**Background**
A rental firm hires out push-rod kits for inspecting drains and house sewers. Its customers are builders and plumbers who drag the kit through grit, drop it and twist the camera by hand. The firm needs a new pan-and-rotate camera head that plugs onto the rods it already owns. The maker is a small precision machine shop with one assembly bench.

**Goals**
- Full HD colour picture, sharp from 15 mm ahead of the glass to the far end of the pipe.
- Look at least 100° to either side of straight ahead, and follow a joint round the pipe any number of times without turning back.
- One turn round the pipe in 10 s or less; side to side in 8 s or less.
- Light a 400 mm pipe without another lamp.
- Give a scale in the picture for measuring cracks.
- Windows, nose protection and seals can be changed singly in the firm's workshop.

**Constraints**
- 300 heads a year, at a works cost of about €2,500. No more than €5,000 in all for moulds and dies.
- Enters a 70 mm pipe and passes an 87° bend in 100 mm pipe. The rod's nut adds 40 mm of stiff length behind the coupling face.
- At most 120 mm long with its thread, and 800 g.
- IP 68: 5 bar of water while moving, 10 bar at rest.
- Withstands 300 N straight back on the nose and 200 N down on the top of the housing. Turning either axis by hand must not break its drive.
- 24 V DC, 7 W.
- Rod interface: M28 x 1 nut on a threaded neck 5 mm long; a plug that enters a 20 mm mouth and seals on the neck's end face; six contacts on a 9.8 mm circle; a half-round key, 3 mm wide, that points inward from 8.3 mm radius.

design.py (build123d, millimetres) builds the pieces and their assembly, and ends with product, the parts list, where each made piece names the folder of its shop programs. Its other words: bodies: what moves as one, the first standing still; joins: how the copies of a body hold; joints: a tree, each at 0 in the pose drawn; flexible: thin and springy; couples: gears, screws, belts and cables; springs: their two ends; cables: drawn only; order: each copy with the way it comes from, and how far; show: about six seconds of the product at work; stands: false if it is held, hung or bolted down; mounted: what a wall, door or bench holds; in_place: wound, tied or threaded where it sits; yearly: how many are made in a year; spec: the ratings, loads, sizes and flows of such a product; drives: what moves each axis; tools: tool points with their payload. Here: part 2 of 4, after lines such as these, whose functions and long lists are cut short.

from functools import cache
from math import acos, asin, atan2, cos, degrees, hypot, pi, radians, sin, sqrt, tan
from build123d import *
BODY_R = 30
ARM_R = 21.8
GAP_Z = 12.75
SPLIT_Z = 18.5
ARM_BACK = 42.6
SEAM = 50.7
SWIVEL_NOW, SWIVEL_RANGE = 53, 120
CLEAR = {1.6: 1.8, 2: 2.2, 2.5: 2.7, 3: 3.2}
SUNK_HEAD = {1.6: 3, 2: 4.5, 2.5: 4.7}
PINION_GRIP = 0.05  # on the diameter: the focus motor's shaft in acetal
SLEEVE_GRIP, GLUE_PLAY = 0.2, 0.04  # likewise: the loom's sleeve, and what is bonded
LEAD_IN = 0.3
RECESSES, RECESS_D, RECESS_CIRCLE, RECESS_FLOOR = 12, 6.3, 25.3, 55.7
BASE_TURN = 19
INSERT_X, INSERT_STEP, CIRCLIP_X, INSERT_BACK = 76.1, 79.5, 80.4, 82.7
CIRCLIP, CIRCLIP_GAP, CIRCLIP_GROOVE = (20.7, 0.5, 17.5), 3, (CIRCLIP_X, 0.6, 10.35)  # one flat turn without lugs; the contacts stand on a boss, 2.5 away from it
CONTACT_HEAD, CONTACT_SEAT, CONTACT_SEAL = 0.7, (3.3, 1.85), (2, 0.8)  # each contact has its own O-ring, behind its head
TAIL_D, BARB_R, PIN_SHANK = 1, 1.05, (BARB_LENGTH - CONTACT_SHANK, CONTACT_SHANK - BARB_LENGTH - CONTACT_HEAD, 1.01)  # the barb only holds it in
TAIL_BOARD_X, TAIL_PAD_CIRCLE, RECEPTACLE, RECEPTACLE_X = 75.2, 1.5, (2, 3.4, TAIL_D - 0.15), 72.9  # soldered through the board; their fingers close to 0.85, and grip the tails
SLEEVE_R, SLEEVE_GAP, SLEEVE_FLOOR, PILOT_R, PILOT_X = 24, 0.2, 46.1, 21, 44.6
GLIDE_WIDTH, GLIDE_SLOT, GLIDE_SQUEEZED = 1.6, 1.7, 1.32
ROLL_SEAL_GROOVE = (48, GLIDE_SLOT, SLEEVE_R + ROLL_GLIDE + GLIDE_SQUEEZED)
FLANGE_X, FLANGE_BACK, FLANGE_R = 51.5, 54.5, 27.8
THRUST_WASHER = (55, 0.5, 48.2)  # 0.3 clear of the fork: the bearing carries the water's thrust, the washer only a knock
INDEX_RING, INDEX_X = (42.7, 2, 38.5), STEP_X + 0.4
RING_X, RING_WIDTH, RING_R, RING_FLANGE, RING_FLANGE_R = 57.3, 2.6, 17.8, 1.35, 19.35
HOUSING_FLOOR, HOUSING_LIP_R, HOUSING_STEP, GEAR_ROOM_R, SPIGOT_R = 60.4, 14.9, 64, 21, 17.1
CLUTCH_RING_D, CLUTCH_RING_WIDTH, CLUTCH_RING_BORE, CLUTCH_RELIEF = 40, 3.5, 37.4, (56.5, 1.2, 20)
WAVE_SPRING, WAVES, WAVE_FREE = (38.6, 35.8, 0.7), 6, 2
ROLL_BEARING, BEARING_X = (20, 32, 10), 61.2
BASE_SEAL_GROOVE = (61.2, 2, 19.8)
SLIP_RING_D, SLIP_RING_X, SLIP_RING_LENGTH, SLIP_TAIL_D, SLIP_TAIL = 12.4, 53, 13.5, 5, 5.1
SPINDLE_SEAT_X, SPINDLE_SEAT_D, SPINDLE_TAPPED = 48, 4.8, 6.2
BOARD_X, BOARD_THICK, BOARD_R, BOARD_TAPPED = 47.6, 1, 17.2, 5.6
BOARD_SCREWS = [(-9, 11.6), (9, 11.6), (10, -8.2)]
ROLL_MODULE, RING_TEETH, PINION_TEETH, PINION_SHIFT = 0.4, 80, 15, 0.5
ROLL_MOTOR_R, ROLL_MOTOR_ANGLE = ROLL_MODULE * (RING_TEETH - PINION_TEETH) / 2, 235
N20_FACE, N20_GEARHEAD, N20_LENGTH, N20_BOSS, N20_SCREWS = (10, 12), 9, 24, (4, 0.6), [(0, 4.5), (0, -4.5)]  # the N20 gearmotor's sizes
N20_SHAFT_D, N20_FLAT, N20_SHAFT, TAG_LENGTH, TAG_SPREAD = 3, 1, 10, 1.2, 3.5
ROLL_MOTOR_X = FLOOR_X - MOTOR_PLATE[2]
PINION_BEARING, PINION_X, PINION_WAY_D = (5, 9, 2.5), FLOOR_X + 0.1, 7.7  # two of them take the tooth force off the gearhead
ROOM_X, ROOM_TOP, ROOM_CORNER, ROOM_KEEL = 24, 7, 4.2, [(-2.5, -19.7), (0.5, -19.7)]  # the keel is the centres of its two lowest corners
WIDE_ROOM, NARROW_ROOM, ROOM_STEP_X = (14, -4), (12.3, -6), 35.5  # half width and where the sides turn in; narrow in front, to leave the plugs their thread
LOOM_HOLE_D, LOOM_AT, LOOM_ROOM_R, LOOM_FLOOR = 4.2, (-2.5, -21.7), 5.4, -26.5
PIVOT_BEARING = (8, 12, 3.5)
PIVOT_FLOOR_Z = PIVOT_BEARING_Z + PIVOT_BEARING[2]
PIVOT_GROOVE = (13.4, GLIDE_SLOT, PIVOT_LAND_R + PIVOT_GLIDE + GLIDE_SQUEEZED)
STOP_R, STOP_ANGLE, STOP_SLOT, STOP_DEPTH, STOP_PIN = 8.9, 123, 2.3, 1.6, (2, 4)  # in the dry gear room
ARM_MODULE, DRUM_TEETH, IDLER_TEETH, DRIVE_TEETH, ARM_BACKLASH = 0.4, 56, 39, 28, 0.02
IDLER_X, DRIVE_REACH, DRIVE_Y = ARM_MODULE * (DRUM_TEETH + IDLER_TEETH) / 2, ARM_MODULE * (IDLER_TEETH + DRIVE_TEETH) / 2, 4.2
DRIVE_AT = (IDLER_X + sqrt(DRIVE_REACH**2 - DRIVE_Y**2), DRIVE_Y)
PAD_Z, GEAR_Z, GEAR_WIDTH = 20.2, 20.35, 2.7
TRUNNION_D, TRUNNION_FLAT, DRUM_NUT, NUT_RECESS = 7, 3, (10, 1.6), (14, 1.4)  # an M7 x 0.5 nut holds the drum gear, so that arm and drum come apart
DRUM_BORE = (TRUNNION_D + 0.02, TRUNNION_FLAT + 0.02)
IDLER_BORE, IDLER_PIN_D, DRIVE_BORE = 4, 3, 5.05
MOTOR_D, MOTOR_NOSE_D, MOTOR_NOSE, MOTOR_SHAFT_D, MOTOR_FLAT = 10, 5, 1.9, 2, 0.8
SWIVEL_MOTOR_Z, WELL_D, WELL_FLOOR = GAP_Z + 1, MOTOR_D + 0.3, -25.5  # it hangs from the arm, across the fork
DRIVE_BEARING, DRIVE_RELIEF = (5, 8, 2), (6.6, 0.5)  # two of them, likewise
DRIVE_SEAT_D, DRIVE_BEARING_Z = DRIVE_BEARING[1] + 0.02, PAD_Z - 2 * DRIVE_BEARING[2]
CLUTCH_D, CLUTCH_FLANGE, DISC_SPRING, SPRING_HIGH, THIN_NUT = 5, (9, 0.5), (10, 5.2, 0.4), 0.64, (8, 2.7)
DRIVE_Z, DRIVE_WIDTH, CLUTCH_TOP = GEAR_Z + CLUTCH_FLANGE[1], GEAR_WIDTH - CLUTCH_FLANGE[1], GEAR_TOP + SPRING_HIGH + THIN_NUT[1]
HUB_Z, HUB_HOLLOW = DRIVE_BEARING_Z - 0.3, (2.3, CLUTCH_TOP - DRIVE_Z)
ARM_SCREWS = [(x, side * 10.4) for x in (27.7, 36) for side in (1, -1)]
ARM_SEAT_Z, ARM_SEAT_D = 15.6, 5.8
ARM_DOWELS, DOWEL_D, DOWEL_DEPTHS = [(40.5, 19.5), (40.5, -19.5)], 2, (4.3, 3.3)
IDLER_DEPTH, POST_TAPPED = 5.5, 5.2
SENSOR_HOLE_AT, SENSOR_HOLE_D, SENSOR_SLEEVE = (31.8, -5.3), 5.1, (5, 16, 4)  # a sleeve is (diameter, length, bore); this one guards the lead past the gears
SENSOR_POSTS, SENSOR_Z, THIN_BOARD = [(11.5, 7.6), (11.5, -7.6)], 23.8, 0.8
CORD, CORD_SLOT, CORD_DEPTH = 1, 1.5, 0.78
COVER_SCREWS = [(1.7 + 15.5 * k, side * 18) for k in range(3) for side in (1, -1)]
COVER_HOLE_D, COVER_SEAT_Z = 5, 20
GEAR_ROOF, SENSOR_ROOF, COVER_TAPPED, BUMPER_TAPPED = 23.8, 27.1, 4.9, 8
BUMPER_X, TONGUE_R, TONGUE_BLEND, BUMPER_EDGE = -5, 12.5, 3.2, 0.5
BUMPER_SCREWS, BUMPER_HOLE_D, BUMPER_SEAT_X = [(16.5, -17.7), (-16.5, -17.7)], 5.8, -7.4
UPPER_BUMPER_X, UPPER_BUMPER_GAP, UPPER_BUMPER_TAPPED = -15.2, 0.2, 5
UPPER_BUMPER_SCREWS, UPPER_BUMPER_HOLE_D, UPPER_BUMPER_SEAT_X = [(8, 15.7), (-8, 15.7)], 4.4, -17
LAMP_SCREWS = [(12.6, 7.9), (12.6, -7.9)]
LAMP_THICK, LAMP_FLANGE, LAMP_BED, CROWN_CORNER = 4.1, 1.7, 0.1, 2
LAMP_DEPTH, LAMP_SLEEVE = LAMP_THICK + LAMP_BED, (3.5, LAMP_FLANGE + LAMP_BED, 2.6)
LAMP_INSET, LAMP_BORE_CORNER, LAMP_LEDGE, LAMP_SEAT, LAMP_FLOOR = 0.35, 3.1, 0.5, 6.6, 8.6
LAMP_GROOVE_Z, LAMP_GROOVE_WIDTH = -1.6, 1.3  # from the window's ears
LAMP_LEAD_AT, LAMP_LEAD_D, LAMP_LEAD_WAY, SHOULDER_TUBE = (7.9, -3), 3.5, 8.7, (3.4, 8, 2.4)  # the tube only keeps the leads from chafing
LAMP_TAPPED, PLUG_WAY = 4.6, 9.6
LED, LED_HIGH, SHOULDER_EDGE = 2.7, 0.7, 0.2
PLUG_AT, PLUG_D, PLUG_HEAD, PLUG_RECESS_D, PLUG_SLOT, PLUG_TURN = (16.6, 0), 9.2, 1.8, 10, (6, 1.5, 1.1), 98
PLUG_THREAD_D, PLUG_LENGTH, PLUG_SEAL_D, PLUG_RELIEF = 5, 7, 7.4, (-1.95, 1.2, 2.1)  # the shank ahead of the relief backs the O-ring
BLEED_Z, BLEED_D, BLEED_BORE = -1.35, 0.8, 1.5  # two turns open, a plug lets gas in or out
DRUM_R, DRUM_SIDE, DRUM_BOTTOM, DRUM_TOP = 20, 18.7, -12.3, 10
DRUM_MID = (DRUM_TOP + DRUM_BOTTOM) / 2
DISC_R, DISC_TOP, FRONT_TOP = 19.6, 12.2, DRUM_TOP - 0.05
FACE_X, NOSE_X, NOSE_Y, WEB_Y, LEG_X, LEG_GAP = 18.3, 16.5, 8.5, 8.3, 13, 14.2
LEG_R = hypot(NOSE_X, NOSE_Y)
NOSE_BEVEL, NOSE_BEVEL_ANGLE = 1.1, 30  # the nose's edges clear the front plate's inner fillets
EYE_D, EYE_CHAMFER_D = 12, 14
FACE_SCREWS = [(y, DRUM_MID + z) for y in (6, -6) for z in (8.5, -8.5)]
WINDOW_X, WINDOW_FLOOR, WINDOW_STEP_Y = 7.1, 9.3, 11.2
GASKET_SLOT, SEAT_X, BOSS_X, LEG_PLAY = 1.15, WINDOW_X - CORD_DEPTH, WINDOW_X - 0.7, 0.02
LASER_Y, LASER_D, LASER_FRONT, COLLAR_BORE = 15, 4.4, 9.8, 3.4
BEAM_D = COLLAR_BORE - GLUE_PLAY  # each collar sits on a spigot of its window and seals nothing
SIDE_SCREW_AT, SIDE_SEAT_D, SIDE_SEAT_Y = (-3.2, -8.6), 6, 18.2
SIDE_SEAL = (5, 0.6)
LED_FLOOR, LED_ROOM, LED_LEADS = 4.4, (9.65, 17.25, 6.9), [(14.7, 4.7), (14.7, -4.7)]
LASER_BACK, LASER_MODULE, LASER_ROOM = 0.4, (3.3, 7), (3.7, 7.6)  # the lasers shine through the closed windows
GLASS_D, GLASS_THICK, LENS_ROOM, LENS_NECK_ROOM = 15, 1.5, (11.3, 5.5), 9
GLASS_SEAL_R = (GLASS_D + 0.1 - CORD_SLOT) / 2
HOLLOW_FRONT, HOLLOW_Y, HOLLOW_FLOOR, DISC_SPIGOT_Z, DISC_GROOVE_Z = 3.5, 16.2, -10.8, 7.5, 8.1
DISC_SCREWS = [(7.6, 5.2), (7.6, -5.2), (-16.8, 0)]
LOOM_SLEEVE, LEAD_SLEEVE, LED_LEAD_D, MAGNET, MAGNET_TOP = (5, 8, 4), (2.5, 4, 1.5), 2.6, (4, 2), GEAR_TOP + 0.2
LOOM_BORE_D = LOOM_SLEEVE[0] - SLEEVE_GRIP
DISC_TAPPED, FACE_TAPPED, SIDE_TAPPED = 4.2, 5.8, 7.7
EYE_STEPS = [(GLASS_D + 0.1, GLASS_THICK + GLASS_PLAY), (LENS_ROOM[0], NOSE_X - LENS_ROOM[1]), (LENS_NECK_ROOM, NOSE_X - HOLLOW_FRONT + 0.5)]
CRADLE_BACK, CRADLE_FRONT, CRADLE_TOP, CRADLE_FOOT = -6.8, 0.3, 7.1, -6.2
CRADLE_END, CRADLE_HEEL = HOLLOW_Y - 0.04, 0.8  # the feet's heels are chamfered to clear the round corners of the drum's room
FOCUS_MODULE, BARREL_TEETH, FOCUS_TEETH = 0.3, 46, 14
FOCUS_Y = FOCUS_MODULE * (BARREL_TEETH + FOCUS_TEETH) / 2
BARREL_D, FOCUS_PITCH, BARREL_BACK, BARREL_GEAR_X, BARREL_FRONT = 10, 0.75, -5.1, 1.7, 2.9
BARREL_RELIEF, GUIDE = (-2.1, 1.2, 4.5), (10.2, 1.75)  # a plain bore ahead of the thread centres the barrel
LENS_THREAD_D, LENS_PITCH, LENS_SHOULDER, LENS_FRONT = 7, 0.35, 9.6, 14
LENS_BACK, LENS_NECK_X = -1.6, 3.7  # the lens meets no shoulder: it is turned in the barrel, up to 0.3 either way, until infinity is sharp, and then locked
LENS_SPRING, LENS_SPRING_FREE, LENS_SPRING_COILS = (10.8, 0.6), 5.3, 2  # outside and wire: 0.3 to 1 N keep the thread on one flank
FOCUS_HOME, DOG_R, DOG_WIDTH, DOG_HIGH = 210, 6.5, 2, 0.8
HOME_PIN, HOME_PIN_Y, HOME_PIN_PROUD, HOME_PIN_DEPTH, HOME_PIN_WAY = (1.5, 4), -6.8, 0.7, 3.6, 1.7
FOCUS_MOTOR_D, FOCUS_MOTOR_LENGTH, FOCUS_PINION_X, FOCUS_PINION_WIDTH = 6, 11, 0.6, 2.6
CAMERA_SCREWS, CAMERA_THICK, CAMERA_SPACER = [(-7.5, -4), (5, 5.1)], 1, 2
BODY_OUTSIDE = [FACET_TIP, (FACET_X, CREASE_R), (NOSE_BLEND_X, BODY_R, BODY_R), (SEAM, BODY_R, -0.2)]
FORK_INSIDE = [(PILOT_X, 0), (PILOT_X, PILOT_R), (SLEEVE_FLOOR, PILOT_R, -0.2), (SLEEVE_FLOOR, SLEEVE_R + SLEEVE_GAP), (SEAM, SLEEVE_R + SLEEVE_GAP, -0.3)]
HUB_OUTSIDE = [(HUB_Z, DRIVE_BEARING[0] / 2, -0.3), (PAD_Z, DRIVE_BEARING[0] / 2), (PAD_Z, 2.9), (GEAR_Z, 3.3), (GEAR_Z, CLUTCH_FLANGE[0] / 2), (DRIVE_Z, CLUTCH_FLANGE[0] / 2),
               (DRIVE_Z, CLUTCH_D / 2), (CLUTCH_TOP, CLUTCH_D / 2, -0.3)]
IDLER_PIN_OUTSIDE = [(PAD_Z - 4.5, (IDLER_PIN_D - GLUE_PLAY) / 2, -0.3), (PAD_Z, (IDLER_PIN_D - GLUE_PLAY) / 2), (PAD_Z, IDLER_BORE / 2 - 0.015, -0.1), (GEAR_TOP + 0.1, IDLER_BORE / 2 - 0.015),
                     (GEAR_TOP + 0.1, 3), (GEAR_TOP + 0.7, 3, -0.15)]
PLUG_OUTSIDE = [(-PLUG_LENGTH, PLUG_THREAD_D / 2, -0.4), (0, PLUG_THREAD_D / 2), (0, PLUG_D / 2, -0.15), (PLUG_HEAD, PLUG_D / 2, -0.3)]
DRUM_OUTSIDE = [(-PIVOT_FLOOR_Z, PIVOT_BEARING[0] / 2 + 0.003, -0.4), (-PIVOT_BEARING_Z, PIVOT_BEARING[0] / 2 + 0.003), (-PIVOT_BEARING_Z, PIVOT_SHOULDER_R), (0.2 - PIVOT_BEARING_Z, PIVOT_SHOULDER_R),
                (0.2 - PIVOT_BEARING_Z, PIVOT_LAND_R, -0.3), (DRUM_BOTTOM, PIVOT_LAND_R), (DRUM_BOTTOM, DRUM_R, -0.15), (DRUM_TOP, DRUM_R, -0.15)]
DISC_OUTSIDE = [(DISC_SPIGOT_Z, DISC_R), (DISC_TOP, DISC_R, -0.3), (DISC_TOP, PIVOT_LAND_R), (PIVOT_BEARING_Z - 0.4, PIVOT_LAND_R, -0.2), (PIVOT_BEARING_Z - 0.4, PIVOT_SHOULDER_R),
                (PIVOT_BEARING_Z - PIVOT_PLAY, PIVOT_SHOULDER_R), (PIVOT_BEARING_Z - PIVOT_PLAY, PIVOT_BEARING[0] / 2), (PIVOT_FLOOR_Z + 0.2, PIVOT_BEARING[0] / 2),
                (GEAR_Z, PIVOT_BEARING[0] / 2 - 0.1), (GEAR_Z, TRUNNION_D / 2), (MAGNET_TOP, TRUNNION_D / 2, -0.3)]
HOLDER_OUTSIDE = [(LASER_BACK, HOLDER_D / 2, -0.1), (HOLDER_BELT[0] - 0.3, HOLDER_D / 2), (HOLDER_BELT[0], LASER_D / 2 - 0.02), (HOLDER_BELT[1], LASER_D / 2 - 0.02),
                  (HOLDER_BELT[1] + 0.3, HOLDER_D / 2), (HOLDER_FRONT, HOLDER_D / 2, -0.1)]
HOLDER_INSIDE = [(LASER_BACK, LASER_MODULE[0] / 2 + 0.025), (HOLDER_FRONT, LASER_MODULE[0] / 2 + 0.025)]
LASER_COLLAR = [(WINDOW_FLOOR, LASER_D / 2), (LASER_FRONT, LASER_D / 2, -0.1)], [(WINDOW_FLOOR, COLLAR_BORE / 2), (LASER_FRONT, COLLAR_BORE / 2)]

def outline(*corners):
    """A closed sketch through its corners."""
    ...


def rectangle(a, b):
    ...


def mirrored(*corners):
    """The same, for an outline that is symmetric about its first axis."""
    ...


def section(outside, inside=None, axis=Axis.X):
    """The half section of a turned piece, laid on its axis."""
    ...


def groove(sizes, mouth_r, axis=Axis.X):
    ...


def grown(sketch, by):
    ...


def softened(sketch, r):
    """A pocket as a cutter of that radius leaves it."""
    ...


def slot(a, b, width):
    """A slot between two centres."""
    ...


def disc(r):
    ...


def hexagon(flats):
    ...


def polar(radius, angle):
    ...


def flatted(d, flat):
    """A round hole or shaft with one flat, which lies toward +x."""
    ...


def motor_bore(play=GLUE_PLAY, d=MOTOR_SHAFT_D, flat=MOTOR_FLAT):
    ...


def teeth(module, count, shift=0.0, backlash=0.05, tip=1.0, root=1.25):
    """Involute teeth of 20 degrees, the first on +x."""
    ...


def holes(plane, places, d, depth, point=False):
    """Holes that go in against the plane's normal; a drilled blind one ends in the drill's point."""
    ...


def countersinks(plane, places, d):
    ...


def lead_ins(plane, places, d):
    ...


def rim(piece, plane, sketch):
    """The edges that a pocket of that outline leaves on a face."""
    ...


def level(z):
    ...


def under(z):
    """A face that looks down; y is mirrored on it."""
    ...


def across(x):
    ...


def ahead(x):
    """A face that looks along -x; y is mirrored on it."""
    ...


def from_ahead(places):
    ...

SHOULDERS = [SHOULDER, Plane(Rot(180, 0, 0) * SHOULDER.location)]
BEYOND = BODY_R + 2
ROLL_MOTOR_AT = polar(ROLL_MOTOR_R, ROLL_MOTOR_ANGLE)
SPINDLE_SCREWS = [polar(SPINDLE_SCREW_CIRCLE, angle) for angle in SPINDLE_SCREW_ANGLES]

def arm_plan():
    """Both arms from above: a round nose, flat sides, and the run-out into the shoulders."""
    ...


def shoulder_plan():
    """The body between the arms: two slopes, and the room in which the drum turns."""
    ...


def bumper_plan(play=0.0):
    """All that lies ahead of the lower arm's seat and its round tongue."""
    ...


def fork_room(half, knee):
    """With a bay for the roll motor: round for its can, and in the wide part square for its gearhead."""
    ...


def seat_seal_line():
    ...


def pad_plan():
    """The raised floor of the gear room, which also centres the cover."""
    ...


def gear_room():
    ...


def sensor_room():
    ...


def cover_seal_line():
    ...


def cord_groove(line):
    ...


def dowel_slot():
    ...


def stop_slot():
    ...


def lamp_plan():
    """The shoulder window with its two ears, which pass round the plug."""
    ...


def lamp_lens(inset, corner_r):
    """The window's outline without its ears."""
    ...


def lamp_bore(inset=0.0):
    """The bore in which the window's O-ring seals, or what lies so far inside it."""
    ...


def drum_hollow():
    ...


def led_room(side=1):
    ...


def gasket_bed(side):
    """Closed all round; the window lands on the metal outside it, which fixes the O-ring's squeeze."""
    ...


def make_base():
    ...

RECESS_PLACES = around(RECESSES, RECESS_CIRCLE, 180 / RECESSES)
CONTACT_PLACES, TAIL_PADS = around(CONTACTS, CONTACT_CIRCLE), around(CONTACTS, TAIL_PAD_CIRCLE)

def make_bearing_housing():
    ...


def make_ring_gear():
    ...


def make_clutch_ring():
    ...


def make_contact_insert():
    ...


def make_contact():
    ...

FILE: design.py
def make_fork():
    with BuildPart() as fork:
        revolve(section(BODY_OUTSIDE, FORK_INSIDE), Axis.X)
        revolve(groove(ROLL_SEAL_GROOVE, SLEEVE_R - 1), Axis.X, mode=Mode.SUBTRACT)
        stock = mirrored((-BEYOND, BEYOND - 1), (ARM_BACK, BEYOND - 1))
        extrude(level(GAP_Z) * stock, BODY_R, dir=(0, 0, 1), mode=Mode.SUBTRACT)
        extrude(level(-GAP_Z) * (stock - shoulder_plan()), 2 * GAP_Z, dir=(0, 0, 1), mode=Mode.SUBTRACT)
        extrude(level(-GAP_Z) * (stock - arm_plan() + bumper_plan()), BODY_R, dir=(0, 0, -1), mode=Mode.SUBTRACT)
        add(holes(ahead(BUMPER_X), BUMPER_SCREWS, 3, BUMPER_TAPPED, True), mode=Mode.SUBTRACT)

        # Room for the drives, and the loom's way to the lower pivot
        extrude(across(ROOM_X) * fork_room(*NARROW_ROOM), SEAM - ROOM_X, dir=(1, 0, 0), mode=Mode.SUBTRACT)
        extrude(across(ROOM_STEP_X) * fork_room(*WIDE_ROOM), SEAM - ROOM_STEP_X, dir=(1, 0, 0), mode=Mode.SUBTRACT)
        add(holes(across(PILOT_X), SPINDLE_SCREWS, 2.5, SPINDLE_TAPPED, True), mode=Mode.SUBTRACT)
        add(holes(across(ROOM_X), [LOOM_AT], LOOM_HOLE_D, ROOM_X), mode=Mode.SUBTRACT)

        # Lower pivot
        add(holes(level(-GAP_Z), [(0, 0)], 2 * LOOM_ROOM_R, -GAP_Z - LOOM_FLOOR), mode=Mode.SUBTRACT)
        add(holes(level(-GAP_Z), [(0, 0)], PIVOT_BEARING[1], PIVOT_FLOOR_Z - GAP_Z), mode=Mode.SUBTRACT)
        revolve(groove((-PIVOT_GROOVE[0] - PIVOT_GROOVE[1], *PIVOT_GROOVE[1:]), 1, Axis.Z), Axis.Z, mode=Mode.SUBTRACT)
        add(lead_ins(level(-GAP_Z), [(0, 0)], PIVOT_BEARING[1]), mode=Mode.SUBTRACT)

        # Seat of the upper arm
        seat, wall = level(GAP_Z), GAP_Z - ROOM_TOP + 2
        extrude(seat * cord_groove(seat_seal_line()), CORD_DEPTH, dir=(0, 0, -1), mode=Mode.SUBTRACT)
        add(holes(seat, ARM_SCREWS, 3, wall), mode=Mode.SUBTRACT)
        add(holes(seat, ARM_DOWELS, DOWEL_D, DOWEL_DEPTHS[0], True), mode=Mode.SUBTRACT)
        add(holes(seat, [DRIVE_AT], WELL_D, GAP_Z - WELL_FLOOR) + lead_ins(seat, [DRIVE_AT], WELL_D), mode=Mode.SUBTRACT)
        add(holes(seat, [SENSOR_HOLE_AT], SENSOR_HOLE_D, wall), mode=Mode.SUBTRACT)

        for shoulder in SHOULDERS:
            floor, plug_seat = shoulder.offset(-LAMP_DEPTH), shoulder.offset(-PLUG_HEAD)
            extrude(shoulder * lamp_plan(), LAMP_DEPTH, dir=-shoulder.z_dir, mode=Mode.SUBTRACT)
            extrude(shoulder * lamp_bore(), LAMP_SEAT, dir=-shoulder.z_dir, mode=Mode.SUBTRACT)
            chamfer(rim(fork, floor, lamp_bore()), LEAD_IN)
            extrude(shoulder * lamp_bore(LAMP_LEDGE), LAMP_FLOOR, dir=-shoulder.z_dir, mode=Mode.SUBTRACT)
            add(holes(shoulder.offset(-LAMP_FLOOR), [LAMP_LEAD_AT], LAMP_LEAD_D, LAMP_LEAD_WAY), mode=Mode.SUBTRACT)
            add(holes(floor, LAMP_SCREWS, 2.5, LAMP_TAPPED, True), mode=Mode.SUBTRACT)
            add(holes(shoulder, [PLUG_AT], PLUG_RECESS_D, PLUG_HEAD), mode=Mode.SUBTRACT)
            add(holes(plug_seat, [PLUG_AT], PLUG_SEAL_D, CORD_DEPTH), mode=Mode.SUBTRACT)
            add(holes(plug_seat, [PLUG_AT], PLUG_THREAD_D, PLUG_WAY), mode=Mode.SUBTRACT)
            chamfer(rim(fork, shoulder, lamp_plan()) + rim(fork, shoulder, Pos(*PLUG_AT) * disc(PLUG_RECESS_D / 2)), SHOULDER_EDGE)
    return fork.part


def arm_blank(bottom, top):
    """The slice of the body that the upper arm or its cover is."""
    with BuildPart() as blank:
        revolve(section(BODY_OUTSIDE), Axis.X)
        extrude(level(bottom) * upper_arm_plan(), top - bottom, dir=(0, 0, 1), mode=Mode.INTERSECT)
    return blank.part


def upper_arm_plan():
    return arm_plan() & mirrored((UPPER_BUMPER_X, BEYOND), (ARM_BACK - 0.1, BEYOND))


ARM_DOWEL_HOLE = [(ARM_DOWELS[0][0], -ARM_DOWELS[0][1])]  # seen from below


def make_arm():
    with BuildPart() as arm:
        add(arm_blank(GAP_Z, SPLIT_Z))
        add(holes(level(SPLIT_Z), COVER_SCREWS, 2.5, COVER_TAPPED, True), mode=Mode.SUBTRACT)
        add(holes(ahead(UPPER_BUMPER_X), UPPER_BUMPER_SCREWS, 2, UPPER_BUMPER_TAPPED, True), mode=Mode.SUBTRACT)

        # Floor of the gear room
        pad, through = level(PAD_Z), PAD_Z - GAP_Z
        extrude(level(SPLIT_Z) * pad_plan(), PAD_Z - SPLIT_Z, dir=(0, 0, 1))
        chamfer(arm.edges().group_by(Axis.Z)[-1], LEAD_IN)
        extrude(level(SPLIT_Z) * cord_groove(cover_seal_line()), CORD_DEPTH, dir=(0, 0, -1), mode=Mode.SUBTRACT)
        add(holes(pad, ARM_SCREWS, CLEAR[3], through) + holes(pad, ARM_SCREWS, ARM_SEAT_D, PAD_Z - ARM_SEAT_Z), mode=Mode.SUBTRACT)
        extrude(pad * stop_slot(), STOP_DEPTH, dir=(0, 0, -1), mode=Mode.SUBTRACT)
        add(holes(pad, [(IDLER_X, 0)], IDLER_PIN_D, IDLER_DEPTH, True), mode=Mode.SUBTRACT)
        add(holes(pad, SENSOR_POSTS, 1.6, POST_TAPPED, True), mode=Mode.SUBTRACT)
        add(holes(pad, [SENSOR_HOLE_AT], SENSOR_HOLE_D, through) + lead_ins(pad, [SENSOR_HOLE_AT], SENSOR_HOLE_D), mode=Mode.SUBTRACT)

        # Seats of the swivel motor and of its hub's bearings
        add(holes(pad, [DRIVE_AT], MOTOR_NOSE_D, through), mode=Mode.SUBTRACT)
        add(holes(pad, [DRIVE_AT], DRIVE_SEAT_D, PAD_Z - DRIVE_BEARING_Z) + holes(level(DRIVE_BEARING_Z), [DRIVE_AT], *DRIVE_RELIEF), mode=Mode.SUBTRACT)
        add(holes(level(SWIVEL_MOTOR_Z), [DRIVE_AT], MOTOR_D + 0.05, SWIVEL_MOTOR_Z - GAP_Z), mode=Mode.SUBTRACT)

        # Upper pivot
        add(holes(pad, [(0, 0)], 2 * LOOM_ROOM_R, through), mode=Mode.SUBTRACT)
        add(holes(under(GAP_Z), [(0, 0)], PIVOT_BEARING[1], PIVOT_FLOOR_Z - GAP_Z), mode=Mode.SUBTRACT)
        revolve(groove(PIVOT_GROOVE, 1, Axis.Z), Axis.Z, mode=Mode.SUBTRACT)
        add(lead_ins(under(GAP_Z), [(0, 0)], PIVOT_BEARING[1]), mode=Mode.SUBTRACT)

        # A hole and a slot for the dowels
        add(holes(under(GAP_Z), ARM_DOWEL_HOLE, DOWEL_D, DOWEL_DEPTHS[1], True) + lead_ins(under(GAP_Z), ARM_DOWEL_HOLE, DOWEL_D), mode=Mode.SUBTRACT)
        extrude(level(GAP_Z) * dowel_slot(), DOWEL_DEPTHS[1], dir=(0, 0, 1), mode=Mode.SUBTRACT)
        chamfer(rim(arm, level(GAP_Z), dowel_slot()), LEAD_IN)
    return arm.part


def make_cover():
    with BuildPart() as cover:
        add(arm_blank(SPLIT_Z, BEYOND))
        add(holes(level(BODY_R), COVER_SCREWS, COVER_HOLE_D, BODY_R - COVER_SEAT_Z), mode=Mode.SUBTRACT)
        add(holes(level(BODY_R), COVER_SCREWS, CLEAR[2.5], BODY_R - SPLIT_Z), mode=Mode.SUBTRACT)
        extrude(level(SPLIT_Z) * gear_room(), GEAR_ROOF - SPLIT_Z, dir=(0, 0, 1), mode=Mode.SUBTRACT)
        extrude(level(SPLIT_Z) * sensor_room(), SENSOR_ROOF - SPLIT_Z, dir=(0, 0, 1), mode=Mode.SUBTRACT)
    return cover.part


def bumper_outline():
    return bumper_plan(0.1) & arm_plan()


def make_bumper():
    with BuildPart() as bumper:
        extrude(level(-GAP_Z) * bumper_outline(), BODY_R, dir=(0, 0, -1))
        chamfer([e for e in bumper.edges().group_by(Axis.Z)[-1] if e.geom_type == GeomType.CIRCLE and e.radius > ARM_R - 1], BUMPER_EDGE)
        revolve(section(BODY_OUTSIDE), Axis.X, mode=Mode.INTERSECT)
        add(holes(ahead(-ARM_R), BUMPER_SCREWS, BUMPER_HOLE_D, ARM_R + BUMPER_SEAT_X), mode=Mode.SUBTRACT)
        add(holes(ahead(-ARM_R), BUMPER_SCREWS, CLEAR[3], ARM_R + BUMPER_X), mode=Mode.SUBTRACT)
    return bumper.part


def make_upper_bumper():
    with BuildPart() as bumper:
        revolve(section(BODY_OUTSIDE), Axis.X)
        extrude(level(GAP_Z) * (arm_plan() & mirrored((-BEYOND, BEYOND), (UPPER_BUMPER_X, BEYOND))), BODY_R, dir=(0, 0, 1), mode=Mode.INTERSECT)
        extrude(level(SPLIT_Z) * mirrored((UPPER_BUMPER_X - UPPER_BUMPER_GAP, BEYOND), (0, BEYOND)), BODY_R, dir=(0, 0, 1), mode=Mode.SUBTRACT)
        add(holes(ahead(-ARM_R), UPPER_BUMPER_SCREWS, UPPER_BUMPER_HOLE_D, ARM_R + UPPER_BUMPER_SEAT_X), mode=Mode.SUBTRACT)
        add(holes(ahead(-ARM_R), UPPER_BUMPER_SCREWS, CLEAR[2], ARM_R + UPPER_BUMPER_X), mode=Mode.SUBTRACT)
    return bumper.part


BLEED_WAY = Plane((PLUG_RELIEF[2], 0, BLEED_Z), z_dir=(1, 0, 0))


def make_plug():
    with BuildPart() as plug:
        revolve(section(PLUG_OUTSIDE, axis=Axis.Z), Axis.Z)
        revolve(groove(PLUG_RELIEF, PLUG_THREAD_D, Axis.Z), Axis.Z, mode=Mode.SUBTRACT)
        add(holes(under(-PLUG_LENGTH), [(0, 0)], BLEED_BORE, PLUG_LENGTH + BLEED_Z + BLEED_D / 2, True), mode=Mode.SUBTRACT)
        add(holes(BLEED_WAY, [(0, 0)], BLEED_D, 2 * PLUG_RELIEF[2]), mode=Mode.SUBTRACT)
        with BuildSketch(level(PLUG_HEAD)):
            SlotOverall(*PLUG_SLOT[:2])
        extrude(amount=-PLUG_SLOT[2], mode=Mode.SUBTRACT)
    return plug.part


def lamp_outline():
    return grown(lamp_plan(), -0.1)


def lamp_crown():
    return lamp_lens(0.1, CROWN_CORNER)


def lamp_spigot():
    return lamp_bore(0.04)


def make_shoulder_window():
    with BuildPart() as window:
        extrude(lamp_outline(), LAMP_FLANGE, dir=(0, 0, 1))
        extrude(lamp_crown(), LAMP_THICK, dir=(0, 0, 1))
        extrude(lamp_spigot(), LAMP_SEAT - LAMP_THICK, dir=(0, 0, -1))
        extrude(level(LAMP_GROOVE_Z) * (lamp_bore() - lamp_bore(CORD_DEPTH)), LAMP_GROOVE_WIDTH, dir=(0, 0, 1), mode=Mode.SUBTRACT)
        add(holes(level(LAMP_FLANGE), LAMP_SCREWS, LAMP_SLEEVE[0] + 0.1, LAMP_FLANGE), mode=Mode.SUBTRACT)
    return window.part


def make_shoulder_board():
    """Lies under the window's spigot, and gives its heat to the fork."""
    with BuildPart() as board:
        extrude(lamp_bore(LAMP_LEDGE + 0.1), THIN_BOARD, dir=(0, 0, 1))
    return board.part


def make_main_board():
    """Lies across the head: its x is the head's -y, and its top looks forward. It is cut back for the roll motor, and slotted for the slip ring's leads."""
    toward_motor = Rot(0, 0, 180 - ROLL_MOTOR_ANGLE)
    with BuildPart() as board:
        with BuildSketch():
            Circle(BOARD_R)
            with Locations(*from_ahead(SPINDLE_SCREWS)):
                Circle(3.6, mode=Mode.SUBTRACT)
            add(toward_motor * mirrored((ROLL_MOTOR_R - N20_FACE[0] / 2 - 0.6, BODY_R), (BODY_R, BODY_R)), mode=Mode.SUBTRACT)
            add(toward_motor * slot((0, 0), (ROLL_MOTOR_R, 0), 4.4), mode=Mode.SUBTRACT)
            with Locations(*from_ahead(BOARD_SCREWS)):
                Circle(CLEAR[2] / 2, mode=Mode.SUBTRACT)
        extrude(amount=BOARD_THICK)
    return board.part


# ---- Swivel drive
def make_clutch_hub():
    with BuildPart() as hub:
        revolve(section(HUB_OUTSIDE, axis=Axis.Z), Axis.Z)
        extrude(motor_bore(), CLUTCH_TOP, mode=Mode.SUBTRACT)
        add(holes(level(CLUTCH_TOP), [(0, 0)], *HUB_HOLLOW), mode=Mode.SUBTRACT)
    return hub.part


def make_drive_gear():
    with BuildPart() as gear:
        extrude(teeth(ARM_MODULE, DRIVE_TEETH, backlash=ARM_BACKLASH), DRIVE_WIDTH, dir=(0, 0, 1))
        add(holes(level(DRIVE_WIDTH), [(0, 0)], DRIVE_BORE, DRIVE_WIDTH), mode=Mode.SUBTRACT)
    return gear.part


def make_idler_gear():
    with BuildPart() as gear:
        extrude(teeth(ARM_MODULE, IDLER_TEETH, backlash=ARM_BACKLASH), GEAR_WIDTH, dir=(0, 0, 1))
        add(holes(level(GEAR_WIDTH), [(0, 0)], IDLER_BORE, GEAR_WIDTH), mode=Mode.SUBTRACT)
    return gear.part


def make_drum_gear():
    with BuildPart() as gear:
        extrude(teeth(ARM_MODULE, DRUM_TEETH, backlash=ARM_BACKLASH), GEAR_WIDTH, dir=(0, 0, 1))
        extrude(flatted(*DRUM_BORE), GEAR_WIDTH, mode=Mode.SUBTRACT)
        add(holes(level(GEAR_WIDTH), [(0, 0)], *NUT_RECESS), mode=Mode.SUBTRACT)
        add(holes(level(GEAR_WIDTH), [(STOP_R, 0)], STOP_PIN[0] + 0.05, GEAR_WIDTH), mode=Mode.SUBTRACT)
    return gear.part


def make_idler_pin():
    with BuildPart() as pin:
        revolve(section(IDLER_PIN_OUTSIDE, axis=Axis.Z), Axis.Z)
    return pin.part


def make_sensor_board():
    with BuildPart() as board:
        extrude(outline((-4.5, 5, 1), (7.5, 9.4, 1), (15, 9.4, 1), (23, -1.5, 1), (29, -1.5, 1), (29, -9.4, 1), (7.5, -9.4, 1), (-4.5, -5, 1)), THIN_BOARD, dir=(0, 0, 1))
        add(holes(level(THIN_BOARD), SENSOR_POSTS, CLEAR[1.6], THIN_BOARD), mode=Mode.SUBTRACT)
    return board.part

# ---- Drum
def make_drum():
    with BuildPart() as drum:
        revolve(section(DRUM_OUTSIDE, axis=Axis.Z), Axis.Z)
        bevel = (NOSE_X, NOSE_Y - NOSE_BEVEL), (NOSE_X - NOSE_BEVEL * tan(radians(NOSE_BEVEL_ANGLE)), NOSE_Y)
        extrude(mirrored(*bevel, (WINDOW_X, NOSE_Y), (WINDOW_X, DRUM_SIDE), (-DRUM_R - 1, DRUM_SIDE)), BODY_R, both=True, mode=Mode.INTERSECT)

        # Room for the camera
        extrude(level(HOLLOW_FLOOR) * drum_hollow(), DRUM_TOP - HOLLOW_FLOOR, dir=(0, 0, 1), mode=Mode.SUBTRACT)
        chamfer(drum.faces().sort_by(Axis.Z)[-1].inner_wires()[0].edges(), LEAD_IN)
        add(holes(level(0), [(0, 0)], LOOM_BORE_D, BODY_R) + lead_ins(under(-PIVOT_FLOOR_Z), [(0, 0)], LOOM_BORE_D), mode=Mode.SUBTRACT)
        add(holes(level(DRUM_TOP), DISC_SCREWS, 2, DISC_TAPPED, True), mode=Mode.SUBTRACT)

        nose = across(NOSE_X)
        for d, depth in EYE_STEPS:
            add(holes(nose, [(0, 0)], d, depth), mode=Mode.SUBTRACT)
        extrude(across(NOSE_X - GLASS_THICK) * cord_groove(disc(GLASS_SEAL_R)), CORD_DEPTH, dir=(-1, 0, 0), mode=Mode.SUBTRACT)
        add(holes(nose, FACE_SCREWS, 2.5, FACE_TAPPED, True), mode=Mode.SUBTRACT)

        for side in (1, -1):
            extrude(across(SEAT_X) * gasket_bed(side), WINDOW_X - SEAT_X, dir=(1, 0, 0), mode=Mode.SUBTRACT)
            extrude(across(LED_FLOOR) * led_room(side), SEAT_X - LED_FLOOR, dir=(1, 0, 0), mode=Mode.SUBTRACT)
            add(holes(across(LED_FLOOR), [(side * LASER_Y, 0)], LASER_D, LED_FLOOR - LASER_BACK), mode=Mode.SUBTRACT)
            add(holes(across(LED_FLOOR), [(side * y, z) for y, z in LED_LEADS], LED_LEAD_D, LED_FLOOR - LASER_BACK), mode=Mode.SUBTRACT)
            add(holes(drum_side(side, DRUM_SIDE), [(0, 0)], SIDE_SEAT_D, DRUM_SIDE - SIDE_SEAT_Y), mode=Mode.SUBTRACT)
            add(holes(drum_side(side), [(0, 0)], CLEAR[3], 4) + holes(drum_side(side), [(0, 0)], *SIDE_SEAL), mode=Mode.SUBTRACT)
    return drum.part


def drum_side(side, y=SIDE_SEAT_Y):
    return Plane((SIDE_SCREW_AT[0], side * y, SIDE_SCREW_AT[1]), (1, 0, 0), (0, side, 0))


def disc_spigot():
    return grown(drum_hollow(), -0.03)


def disc_groove_floor():
    return grown(drum_hollow(), -CORD_DEPTH)


def disc_hollow():
    return softened(grown(drum_hollow(), -2.2), 2.2)


def make_end_disc():
    with BuildPart() as end:
        revolve(section(DISC_OUTSIDE, axis=Axis.Z), Axis.Z)
        waste = mirrored((-BODY_R, BODY_R), (BODY_R, BODY_R))
        extrude(level(DISC_SPIGOT_Z) * (waste - disc_spigot()), DRUM_TOP - DISC_SPIGOT_Z, dir=(0, 0, 1), mode=Mode.SUBTRACT)
        extrude(level(DISC_GROOVE_Z) * (waste - disc_groove_floor()), CORD_SLOT, dir=(0, 0, 1), mode=Mode.SUBTRACT)
        extrude(level(DISC_SPIGOT_Z) * disc_hollow(), DRUM_TOP - DISC_SPIGOT_Z, dir=(0, 0, 1), mode=Mode.SUBTRACT)
        extrude(level(GEAR_Z) * mirrored((TRUNNION_FLAT, 5), (5, 5)), GEAR_WIDTH + 1, dir=(0, 0, 1), mode=Mode.SUBTRACT)
        add(holes(level(MAGNET_TOP), [(0, 0)], MAGNET[0] + 0.1, MAGNET[1]), mode=Mode.SUBTRACT)
        add(holes(level(DISC_TOP), DISC_SCREWS, CLEAR[2], DISC_TOP - DRUM_TOP) + countersinks(level(DISC_TOP), DISC_SCREWS, 2), mode=Mode.SUBTRACT)
    return end.part


@cache
def plate_plan():
    with BuildSketch() as sketch:
        Circle(DRUM_R)
        add(mirrored((LEG_X, DRUM_R), (FACE_X, DRUM_R)), mode=Mode.INTERSECT)
        add(disc(LEG_R) & mirrored((0, DRUM_R), (NOSE_X, DRUM_R)), mode=Mode.SUBTRACT)
        fillet([v for v in sketch.vertices() if abs(v.X - NOSE_X) < 0.01], 4.2)
        fillet([v for v in sketch.vertices() if abs(v.X - LEG_X) < 0.01 and hypot(v.X, v.Y) < LEG_R + 0.1], 1.2)
    return sketch.sketch


def plate_notch(side):
    return Pos(0, DRUM_MID) * mirrored((side * WEB_Y, LEG_GAP / 2, 0.8), (side * BODY_R, LEG_GAP / 2))


def make_front_plate():
    with BuildPart() as plate:
        extrude(level(DRUM_BOTTOM) * plate_plan(), FRONT_TOP - DRUM_BOTTOM, dir=(0, 0, 1))
        face = across(FACE_X)
        for side in (1, -1):
            extrude(face * plate_notch(side), FACE_X, dir=(-1, 0, 0), mode=Mode.SUBTRACT)
        add(holes(face, [(0, 0)], EYE_D, FACE_X), mode=Mode.SUBTRACT)
        revolve(section([(FACE_X - (EYE_CHAMFER_D - EYE_D) / 2, EYE_D / 2), (FACE_X, EYE_CHAMFER_D / 2)]), Axis.X, mode=Mode.SUBTRACT)
        add(holes(face, FACE_SCREWS, CLEAR[2.5], FACE_X) + countersinks(face, FACE_SCREWS, 2.5), mode=Mode.SUBTRACT)
    return plate.part


def window_plan(back=WINDOW_X):
    return disc(DRUM_R) & rectangle((back, NOSE_Y + 0.05), (FACE_X - 0.6, BODY_R))


def window_boss(side=1):
    """Stands inside the O-ring, and keeps the water from pushing it in."""
    return grown(led_room(side), -0.05)


def leg_bed():
    """What the front plate's legs take out of a window, at its top and bottom."""
    with BuildSketch() as sketch:
        add(rectangle((LEG_X - LEG_PLAY, 5), (BODY_R, BODY_R)))
        add(disc(LEG_R - LEG_PLAY) & rectangle((0, 0), (NOSE_X - 0.5, BODY_R)), mode=Mode.SUBTRACT)
        fillet(sketch.vertices().sort_by_distance((LEG_X, LEG_X, 0))[0], 1.1)
    return sketch.sketch


WINDOW_BAND = LEG_GAP - 0.6


def window_recess():
    """Gives the lamps and the laser a face that is square to their light."""
    return Pos(0, DRUM_MID) * mirrored((WINDOW_STEP_Y, WINDOW_BAND / 2, 1.6), (BODY_R, WINDOW_BAND / 2))


def make_left_window():
    with BuildPart() as window:
        extrude(level(DRUM_BOTTOM) * window_plan(), FRONT_TOP - DRUM_BOTTOM, dir=(0, 0, 1))
        for way in (1, -1):
            extrude(level(DRUM_MID + way * WINDOW_BAND / 2) * leg_bed(), DRUM_R, dir=(0, 0, way), mode=Mode.SUBTRACT)
        extrude(across(WINDOW_FLOOR) * window_recess(), DRUM_R, dir=(1, 0, 0), mode=Mode.SUBTRACT)
        extrude(across(BOSS_X) * window_boss(), WINDOW_X - BOSS_X, dir=(1, 0, 0))
        extrude(across(WINDOW_FLOOR) * Pos(LASER_Y, 0) * disc(BEAM_D / 2), LASER_FRONT - WINDOW_FLOOR, dir=(1, 0, 0))
        add(holes(across(LASER_ROOM[1]), [(LASER_Y, 0)], LASER_ROOM[0], LASER_ROOM[1] - BOSS_X), mode=Mode.SUBTRACT)
    return window.part


def make_right_window():
    with BuildPart() as window:
        add(make_left_window())
        mirror(about=Plane.XZ, mode=Mode.REPLACE)
    return window.part


def make_drum_lamp_board():
    with BuildPart() as board:
        with BuildSketch():
            add(grown(led_room(), -0.1))
            with Locations((LASER_Y + 2, 0)):
                SlotCenterToCenter(4, LASER_D + 0.1, mode=Mode.SUBTRACT)
        extrude(amount=THIN_BOARD)
    return board.part


def make_laser_holder():
    with BuildPart() as holder:
        revolve(section(HOLDER_OUTSIDE, HOLDER_INSIDE), Axis.X)
    return holder.part


def make_laser_collar():
    with BuildPart() as collar:
        revolve(section(*LASER_COLLAR), Axis.X)
    return collar.part


def cradle_plan():
    """Seen along the optical axis; the loom comes up through the arch in its foot."""
    end, right = CRADLE_END, FOCUS_Y + FOCUS_MOTOR_D / 2 + 1.1
    return outline((-end, HOLLOW_FLOOR), (-3.3, HOLLOW_FLOOR), (-3.3, -6.6, 1.6), (3.3, -6.6, 1.6), (3.3, HOLLOW_FLOOR), (end, HOLLOW_FLOOR), (end, CRADLE_FOOT, 0.5),
                   (right, CRADLE_FOOT, 1.6), (right, CRADLE_TOP, 1.5), (-10, CRADLE_TOP, 1.5), (-10, CRADLE_FOOT, 1.6), (-end, CRADLE_FOOT, 0.5))


FOCUS_SET_SCREW_X = (CRADLE_BACK + CRADLE_FRONT) / 2


def make_cradle():
    with BuildPart() as cradle:
        face, thick = across(CRADLE_FRONT), CRADLE_FRONT - CRADLE_BACK
        extrude(face * cradle_plan(), thick, dir=(-1, 0, 0))
        extrude(mirrored((CRADLE_FRONT, CRADLE_END), (CRADLE_BACK, CRADLE_END, -CRADLE_HEEL)), BODY_R, both=True, mode=Mode.INTERSECT)
        add(holes(face, [(0, 0)], BARREL_D, thick) + holes(face, [(FOCUS_Y, 0)], FOCUS_MOTOR_D + 0.05, thick), mode=Mode.SUBTRACT)
        add(holes(face, [(0, 0)], *GUIDE) + holes(face, [(HOME_PIN_Y, 0)], HOME_PIN[0] + 0.05, HOME_PIN_DEPTH), mode=Mode.SUBTRACT)
        add(lead_ins(ahead(CRADLE_BACK), [(-FOCUS_Y, 0)], FOCUS_MOTOR_D + 0.05), mode=Mode.SUBTRACT)
        add(holes(face, CAMERA_SCREWS, 1.6, thick), mode=Mode.SUBTRACT)
        add(holes(level(CRADLE_TOP), [(FOCUS_SET_SCREW_X, FOCUS_Y)], 2, CRADLE_TOP), mode=Mode.SUBTRACT)
        for side in (1, -1):
            add(holes(drum_side(side, HOLLOW_Y), [(0, 0)], 3, SIDE_TAPPED, True), mode=Mode.SUBTRACT)
    return cradle.part


JOURNAL_X, JOURNAL_R = BARREL_RELIEF[0] + BARREL_RELIEF[1], GUIDE[0] / 2 - 0.015
BARREL_OUTSIDE = [(BARREL_BACK, BARREL_D / 2, -0.4), (BARREL_RELIEF[0], BARREL_D / 2), (JOURNAL_X, JOURNAL_R), (BARREL_GEAR_X, JOURNAL_R)]


def dog_angle(d):
    """From the dog's middle to that of a pin or cutter of this diameter which touches its corner."""
    return degrees(DOG_WIDTH / 2 / DOG_R + acos((DOG_R**2 + HOME_PIN_Y**2 - d**2 / 4) / (2 * DOG_R * abs(HOME_PIN_Y))))


def dog_plan():
    """The home ring, less the pin's way round it; the dog lies toward +x."""
    with BuildSketch() as sketch:
        Circle(DOG_R)
        for side in (1, -1):
            SlotArc(Edge.make_circle(abs(HOME_PIN_Y), start_angle=dog_angle(HOME_PIN_WAY), end_angle=180).rotate(Axis.X, 90 - 90 * side), HOME_PIN_WAY, mode=Mode.SUBTRACT)
    return sketch.sketch


HOME_RING_BORE = 2 * JOURNAL_R + GLUE_PLAY


def make_home_ring():
    with BuildPart() as ring:
        extrude(dog_plan(), DOG_HIGH, dir=(0, 0, 1))
        add(holes(level(DOG_HIGH), [(0, 0)], HOME_RING_BORE, DOG_HIGH), mode=Mode.SUBTRACT)
        chamfer(ring.faces().sort_by(Axis.Z)[-1].inner_wires()[0].edges(), 0.2)
    return ring.part


def make_focus_barrel():
    with BuildPart() as barrel:
        revolve(section(BARREL_OUTSIDE, axis=Axis.Z), Axis.Z)
        revolve(groove(BARREL_RELIEF, BARREL_D, Axis.Z), Axis.Z, mode=Mode.SUBTRACT)
        extrude(level(BARREL_GEAR_X) * teeth(FOCUS_MODULE, BARREL_TEETH), BARREL_FRONT - BARREL_GEAR_X, dir=(0, 0, 1))
        add(holes(level(BARREL_FRONT), [(0, 0)], LENS_THREAD_D, BARREL_FRONT - BARREL_BACK), mode=Mode.SUBTRACT)
    return barrel.part


def make_lens_spring():
    outside, wire = LENS_SPRING
    with BuildPart() as spring:
        extrude(disc(outside / 2) - disc(outside / 2 - wire), LENS_SHOULDER - LENS_ROOM[1], dir=(0, 0, 1))
    return spring.part


def make_focus_pinion():
    with BuildPart() as pinion:
        extrude(teeth(FOCUS_MODULE, FOCUS_TEETH), FOCUS_PINION_WIDTH, dir=(0, 0, 1))
        extrude(motor_bore(-PINION_GRIP), FOCUS_PINION_WIDTH, mode=Mode.SUBTRACT)
    return pinion.part


def drum_board_plan(bottom):
    with BuildSketch() as sketch:
        add(outline((-9.8, bottom, 1), (7, bottom, 1), (7, 6.9, 1), (-9.8, 6.9, 1)))
        with Locations((FOCUS_Y, 0)):
            Circle(FOCUS_MOTOR_D / 2 + 0.4, mode=Mode.SUBTRACT)
        with Locations(*CAMERA_SCREWS):
            Circle(CLEAR[1.6] / 2, mode=Mode.SUBTRACT)
    return sketch.sketch


def make_drum_board():
    with BuildPart() as board:
        extrude(drum_board_plan(-10.3), THIN_BOARD, dir=(0, 0, 1))
    return board.part


# ---- Bought parts
def make_cap_screw(d, length):
    head, high, key = {2.5: (4.5, 2.5, 2), 3: (5.5, 3, 2.5)}[d]
    with BuildPart() as screw:
        revolve(section([(-length, d / 2, -0.12 * d), (0, d / 2), (0, head / 2), (high, head / 2, -0.1 * d)], axis=Axis.Z), Axis.Z)
        extrude(level(high) * hexagon(key), -0.55 * high, mode=Mode.SUBTRACT)
    return screw.part


def cross_recess(top, span):
    with BuildPart() as recess:
        Cone(0.2 * span, span / 2, 0.5 * span, align=(Align.CENTER, Align.CENTER, Align.MAX))
        with BuildSketch():
            Rectangle(span, 0.22 * span)
            Rectangle(0.22 * span, span)
            RegularPolygon(0.32 * span, 4)
        extrude(amount=-span, mode=Mode.INTERSECT)
    return Pos(0, 0, top) * recess.part


def make_pan_screw(d, length):
    head, high = {1.6: (3.2, 1.3), 2: (4, 1.6), 3: (5.6, 2.4)}[d]
    with BuildPart() as screw:
        revolve(section([(-length, d / 2, -0.12 * d), (0, d / 2), (0, head / 2), (high, head / 2, 0.55 * high)], axis=Axis.Z), Axis.Z)
        add(cross_recess(high, d), mode=Mode.SUBTRACT)
    return screw.part


def make_sunk_screw(d, length, cross=False):
    with BuildPart() as screw:
        revolve(section([(-length, d / 2, -0.12 * d), ((d - SUNK_HEAD[d]) / 2 - 0.05, d / 2), (-0.05, SUNK_HEAD[d] / 2), (0, SUNK_HEAD[d] / 2)], axis=Axis.Z), Axis.Z)
        if cross:
            add(cross_recess(0, 1.15 * d), mode=Mode.SUBTRACT)
        else:
            extrude(hexagon(1.3), -0.9, mode=Mode.SUBTRACT)
    return screw.part


def make_set_screw(d, length):
    with BuildPart() as screw:
        revolve(section([(-length, d / 2, -0.12 * d), (0, d / 2)], axis=Axis.Z), Axis.Z)
        extrude(hexagon(0.9), -1.1, mode=Mode.SUBTRACT)
    return screw.part


def make_thin_nut(d, flats, high):
    with BuildPart() as nut:
        extrude(hexagon(flats), high)
        add(holes(level(high), [(0, 0)], d, high), mode=Mode.SUBTRACT)
    return nut.part


def make_wave_spring():
    """At its free height, about its middle; one turn with a gap."""
    outside, bore, thick = WAVE_SPRING
    with BuildPart() as spring:
        for angle in range(5, 360, 10):
            with BuildSketch(Plane((*polar((outside + bore) / 4, angle), (WAVE_FREE - thick) / 2 * sin(radians(WAVES * angle))), (*polar(1, angle), 0), (*polar(1, angle + 90), 0))):
                Rectangle((outside - bore) / 2, thick)
        loft()
    return spring.part


def make_disc_spring():
    outside, bore, thick = DISC_SPRING
    with BuildPart() as spring:
        revolve(Plane.ZX * outline((0, outside / 2), (thick, outside / 2), (SPRING_HIGH, bore / 2), (SPRING_HIGH - thick, bore / 2)), Axis.Z)
    return spring.part


def make_round(d, length, bore=0.0, edge=0.2):
    """A dowel, magnet, glass, sleeve, spacer or washer."""
    with BuildPart() as piece:
        inside = [(0, bore / 2, -edge), (length, bore / 2, -edge)] if bore else None
        revolve(section([(0, d / 2, -edge), (length, d / 2, -edge)], inside, Axis.Z), Axis.Z)
    return piece.part


def make_receptacle():
    """A shell, in which four spring fingers lean together from the mouth."""
    d, length, grip = RECEPTACLE
    shell, mouth, root, tip, thick = d / 2 - 0.2, TAIL_D / 2 + 0.1, length - 0.5, length - 2, 0.1
    with BuildPart() as receptacle:
        revolve(section([(tip, grip / 2 + thick), (root, mouth + thick)], [(tip, grip / 2), (root, mouth)], Axis.Z), Axis.Z)
        with BuildSketch(level(tip)):
            Rectangle(d, 0.2)
            Rectangle(0.2, d)
        extrude(amount=root - tip, mode=Mode.SUBTRACT)
        revolve(section([(0, d / 2), (length, d / 2)], [(0, shell), (root, shell), (root, mouth), (length, mouth, -0.2)], Axis.Z), Axis.Z)
    return receptacle.part


def make_circlip():
    """One end has a notch, by which it is prised out."""
    outside, thick, bore = CIRCLIP
    with BuildPart() as clip:
        with BuildSketch():
            Circle(outside / 2)
            Circle(bore / 2, mode=Mode.SUBTRACT)
            with Locations((outside / 2, 0)):
                Rectangle(outside / 2, CIRCLIP_GAP, mode=Mode.SUBTRACT)
            with Locations((outside / 2, CIRCLIP_GAP / 2)):
                Circle(1.1, mode=Mode.SUBTRACT)
        extrude(amount=thick)
    return clip.part


def make_bearing_ring(sizes, inner):
    bore, outside, width = sizes
    race, edge = bore + (outside - bore) * 0.32, 0.1 if bore < 8 else 0.2
    return make_round(race, width, bore, edge) if inner else make_round(outside, width, race + 0.5, edge)


def make_glide_ring(r, thick, land=0.0):
    """With a land, the rest of its bore is relieved."""
    bore = [(0, r), (land, r), (land + 0.2, r + 0.2), (GLIDE_WIDTH, r + 0.2)] if land else [(0, r, -0.1), (GLIDE_WIDTH, r, -0.1)]
    with BuildPart() as ring:
        revolve(section([(0, r + thick), (GLIDE_WIDTH, r + thick)], bore, Axis.Z), Axis.Z)
    return ring.part


def make_o_ring(bore, cord):
    with BuildPart() as ring:
        Torus((bore + cord) / 2, cord / 2)
    return ring.part


def make_laid_ring(line):
    """An O-ring as it lies in a groove that is not round."""
    path = line.face().outer_wire()
    with BuildPart() as ring:
        with BuildSketch(Plane(path @ 0, z_dir=path % 0)):
            Circle(CORD / 2)
        sweep(path=path)
    return ring.part


def motor_tags(length):
    """The two solder tags on a DC motor's end cap."""
    with BuildPart() as tags:
        with BuildSketch(level(-length)):
            with Locations((0, TAG_SPREAD), (0, -TAG_SPREAD)):
                Rectangle(1.2, 0.3)
        extrude(amount=-TAG_LENGTH)
    return tags.part


def make_gearmotor(d, length, gearhead, nose=0.0):
    with BuildPart() as motor:
        can = [(-length, d / 2 - 0.1, -0.3), (-gearhead, d / 2 - 0.1), (-gearhead, d / 2), (0, d / 2, -0.2)]
        revolve(section(can + [(0, MOTOR_NOSE_D / 2), (nose, MOTOR_NOSE_D / 2, -0.2)] * bool(nose), axis=Axis.Z), Axis.Z)
        add(holes(level(nose), [(0, 0)], MOTOR_SHAFT_D + 0.06, nose + 3.05), mode=Mode.SUBTRACT)
        if nose:
            add(motor_tags(length))
    return motor.part


def make_roll_motor():
    boss_d, boss = N20_BOSS
    with BuildPart() as motor:
        with BuildSketch():
            RectangleRounded(*N20_FACE, 0.8)
        extrude(amount=-N20_GEARHEAD)
        with BuildSketch(level(-N20_GEARHEAD)):
            Circle(N20_FACE[1] / 2 - 0.05)
            Rectangle(*N20_FACE, mode=Mode.INTERSECT)
        extrude(amount=N20_GEARHEAD - N20_LENGTH)
        extrude(disc(boss_d / 2), boss)
        add(motor_tags(N20_LENGTH))
        add(holes(level(boss), [(0, 0)], N20_SHAFT_D + 0.06, boss + 3.05) + holes(level(0), N20_SCREWS, 1.6, 2.2), mode=Mode.SUBTRACT)
    return motor.part


def make_motor_shaft(flat_from, length, d=MOTOR_SHAFT_D, flat=MOTOR_FLAT):
    with BuildPart() as shaft:
        revolve(section([(-3, d / 2), (length, d / 2, -0.15)], axis=Axis.Z), Axis.Z)
        extrude(level(flat_from) * mirrored((flat, d), (d, d)), length, dir=(0, 0, 1), mode=Mode.SUBTRACT)
    return shaft.part


def make_slip_ring():
    with BuildPart() as capsule:
        add(make_round(SLIP_RING_D, SLIP_RING_LENGTH, edge=0.3))
        add(holes(level(SLIP_RING_LENGTH), [(0, 0)], SLIP_TAIL_D + 0.08, SLIP_RING_LENGTH - 1.45), mode=Mode.SUBTRACT)
    return capsule.part


def make_lens():
    """Its rim has two slots for a face spanner."""
    head, neck, thread = LENS_ROOM[0] / 2 - 0.2, LENS_NECK_ROOM / 2 - 0.3, LENS_THREAD_D / 2
    with BuildPart() as lens:
        revolve(section([(LENS_BACK, thread, -0.3), (LENS_NECK_X, thread), (LENS_NECK_X, neck), (LENS_SHOULDER, neck), (LENS_SHOULDER, head), (LENS_FRONT, head, -0.2),
                         (LENS_FRONT, 4), (LENS_FRONT - 0.5, 3.8), (LENS_FRONT - 0.5, 2.9), (LENS_FRONT - 1.2, 2.6), (LENS_FRONT - 1.2, 1.7), (LENS_FRONT - 0.8, 0.8, 3), (LENS_FRONT - 0.8, 0)],
                        [(LENS_BACK, 0)], Axis.Z), Axis.Z)
        with BuildSketch(level(LENS_FRONT)):
            with PolarLocations(head, 2, 90):
                Rectangle(2, 1)
        extrude(amount=-0.8, mode=Mode.SUBTRACT)
    return lens.part


def make_camera_board():
    with BuildPart() as camera:
        extrude(drum_board_plan(-6.1), -CAMERA_THICK, dir=(0, 0, 1))
        with BuildSketch():
            Rectangle(6, 6)
        extrude(amount=1.1)
    return camera.part


def make_led():
    with BuildPart() as led:
        with BuildSketch():
            RectangleRounded(LED, LED, 0.25)
        extrude(amount=LED_HIGH)
    return led.part


def make_desiccant():
    with BuildPart() as pad:
        with BuildSketch():
            RectangleRounded(12, 6, 1.5)
        extrude(amount=3.5)
    return pad.part


# ---- Places
HEAD = Pos(0, 0, BODY_R)
BASE = HEAD * Rot(BASE_TURN, 0, 0)
DRUM_ANGLE = 180 + SWIVEL_NOW
DRUM = HEAD * Rot(0, 0, DRUM_ANGLE)
LAMPS = [HEAD * shoulder.location for shoulder in SHOULDERS]


def along(x, y=0, z=0, turn=0):
    """Lays a piece's z along x."""
    return across(x).location * Pos(y, z) * Rot(0, 0, turn)


def forward(x, y=0, z=0):
    return ahead(x).location * Pos(-y, z)


def meshed(angle, count, toward, other_count):
    """The angle at which a gear stands in mesh with one at that angle."""
    return toward + 180 + 180 / other_count - (angle - toward) * count / other_count


IDLER_ANGLE = meshed(DRUM_ANGLE, DRUM_TEETH, 0, IDLER_TEETH)
SHAFT_ANGLE = meshed(IDLER_ANGLE, IDLER_TEETH, degrees(asin(DRIVE_Y / DRIVE_REACH)), DRIVE_TEETH)
PINION_ANGLE = ROLL_MOTOR_ANGLE + (BASE_TURN - ROLL_MOTOR_ANGLE) * RING_TEETH / PINION_TEETH
FOCUS_ANGLE, DOG_ANGLE = meshed(0, BARREL_TEETH, 0, FOCUS_TEETH), 180 + FOCUS_HOME + dog_angle(HOME_PIN[0])
SEAT_RING, COVER_RING, DISC_RING = seat_seal_line(), cover_seal_line(), grown(drum_hollow(), CORD / 2 - CORD_DEPTH)
WINDOW_RING, LAMP_RING = grown(window_boss(), CORD / 2), lamp_bore(CORD_DEPTH - CORD / 2)
ROLL_DRIVE, SWIVEL_DRIVE = HEAD * along(ROLL_MOTOR_X, *ROLL_MOTOR_AT, ROLL_MOTOR_ANGLE), HEAD * Pos(*DRIVE_AT)
PINION_BEARINGS = [HEAD * along(PINION_X + k * PINION_BEARING[2], *ROLL_MOTOR_AT) for k in (0, 1)]
DRIVE_BEARINGS = [SWIVEL_DRIVE * Pos(0, 0, DRIVE_BEARING_Z + k * DRIVE_BEARING[2]) for k in (0, 1)]
PIVOT_SEALS = [HEAD * Pos(0, 0, way * (PIVOT_GROOVE[0] + GLIDE_SLOT / 2)) for way in (-1, 1)]
DRUM_LAMPS = [DRUM * along(LED_FLOOR, turn=turn) for turn in (0, 180)]

if __name__ == "__main__":
    assembly = Compound(children=[
        BASE * make_base(),  # Base-1
        BASE * make_bearing_housing(),  # Bearing housing-1
        *[BASE * along(RECESS_FLOOR, *at) * make_cap_screw(2.5, 4) for at in RECESS_PLACES],  # Base screw
        BASE * along(BASE_SEAL_GROOVE[0] + 1) * make_o_ring(39, 1.5),  # Base seal-1
        BASE * along(RING_X) * make_ring_gear(),  # Ring gear-1
        BASE * along(RING_X - CLUTCH_RING_WIDTH) * make_clutch_ring(),  # Clutch ring-1
        BASE * along((RING_X + RING_FLANGE + HOUSING_FLOOR) / 2) * make_wave_spring(),  # Wave spring-1
        BASE * along(INDEX_X) * make_round(*INDEX_RING),  # Index magnet-1
        BASE * along(FLANGE_X - THRUST_WASHER[1]) * make_round(*THRUST_WASHER, 0.1),  # Thrust washer-1
        BASE * along(BEARING_X) * make_bearing_ring(ROLL_BEARING, False),  # Roll bearing outer-1
        BASE * make_contact_insert(),  # Contact insert-1
        *[BASE * along(INSERT_BACK, *at) * make_contact() for at in CONTACT_PLACES],  # Contact
        *[BASE * along(INSERT_BACK - (CONTACT_HEAD + CONTACT_SEAT[1]) / 2, *at) * make_o_ring(*CONTACT_SEAL) for at in CONTACT_PLACES],  # Contact seal
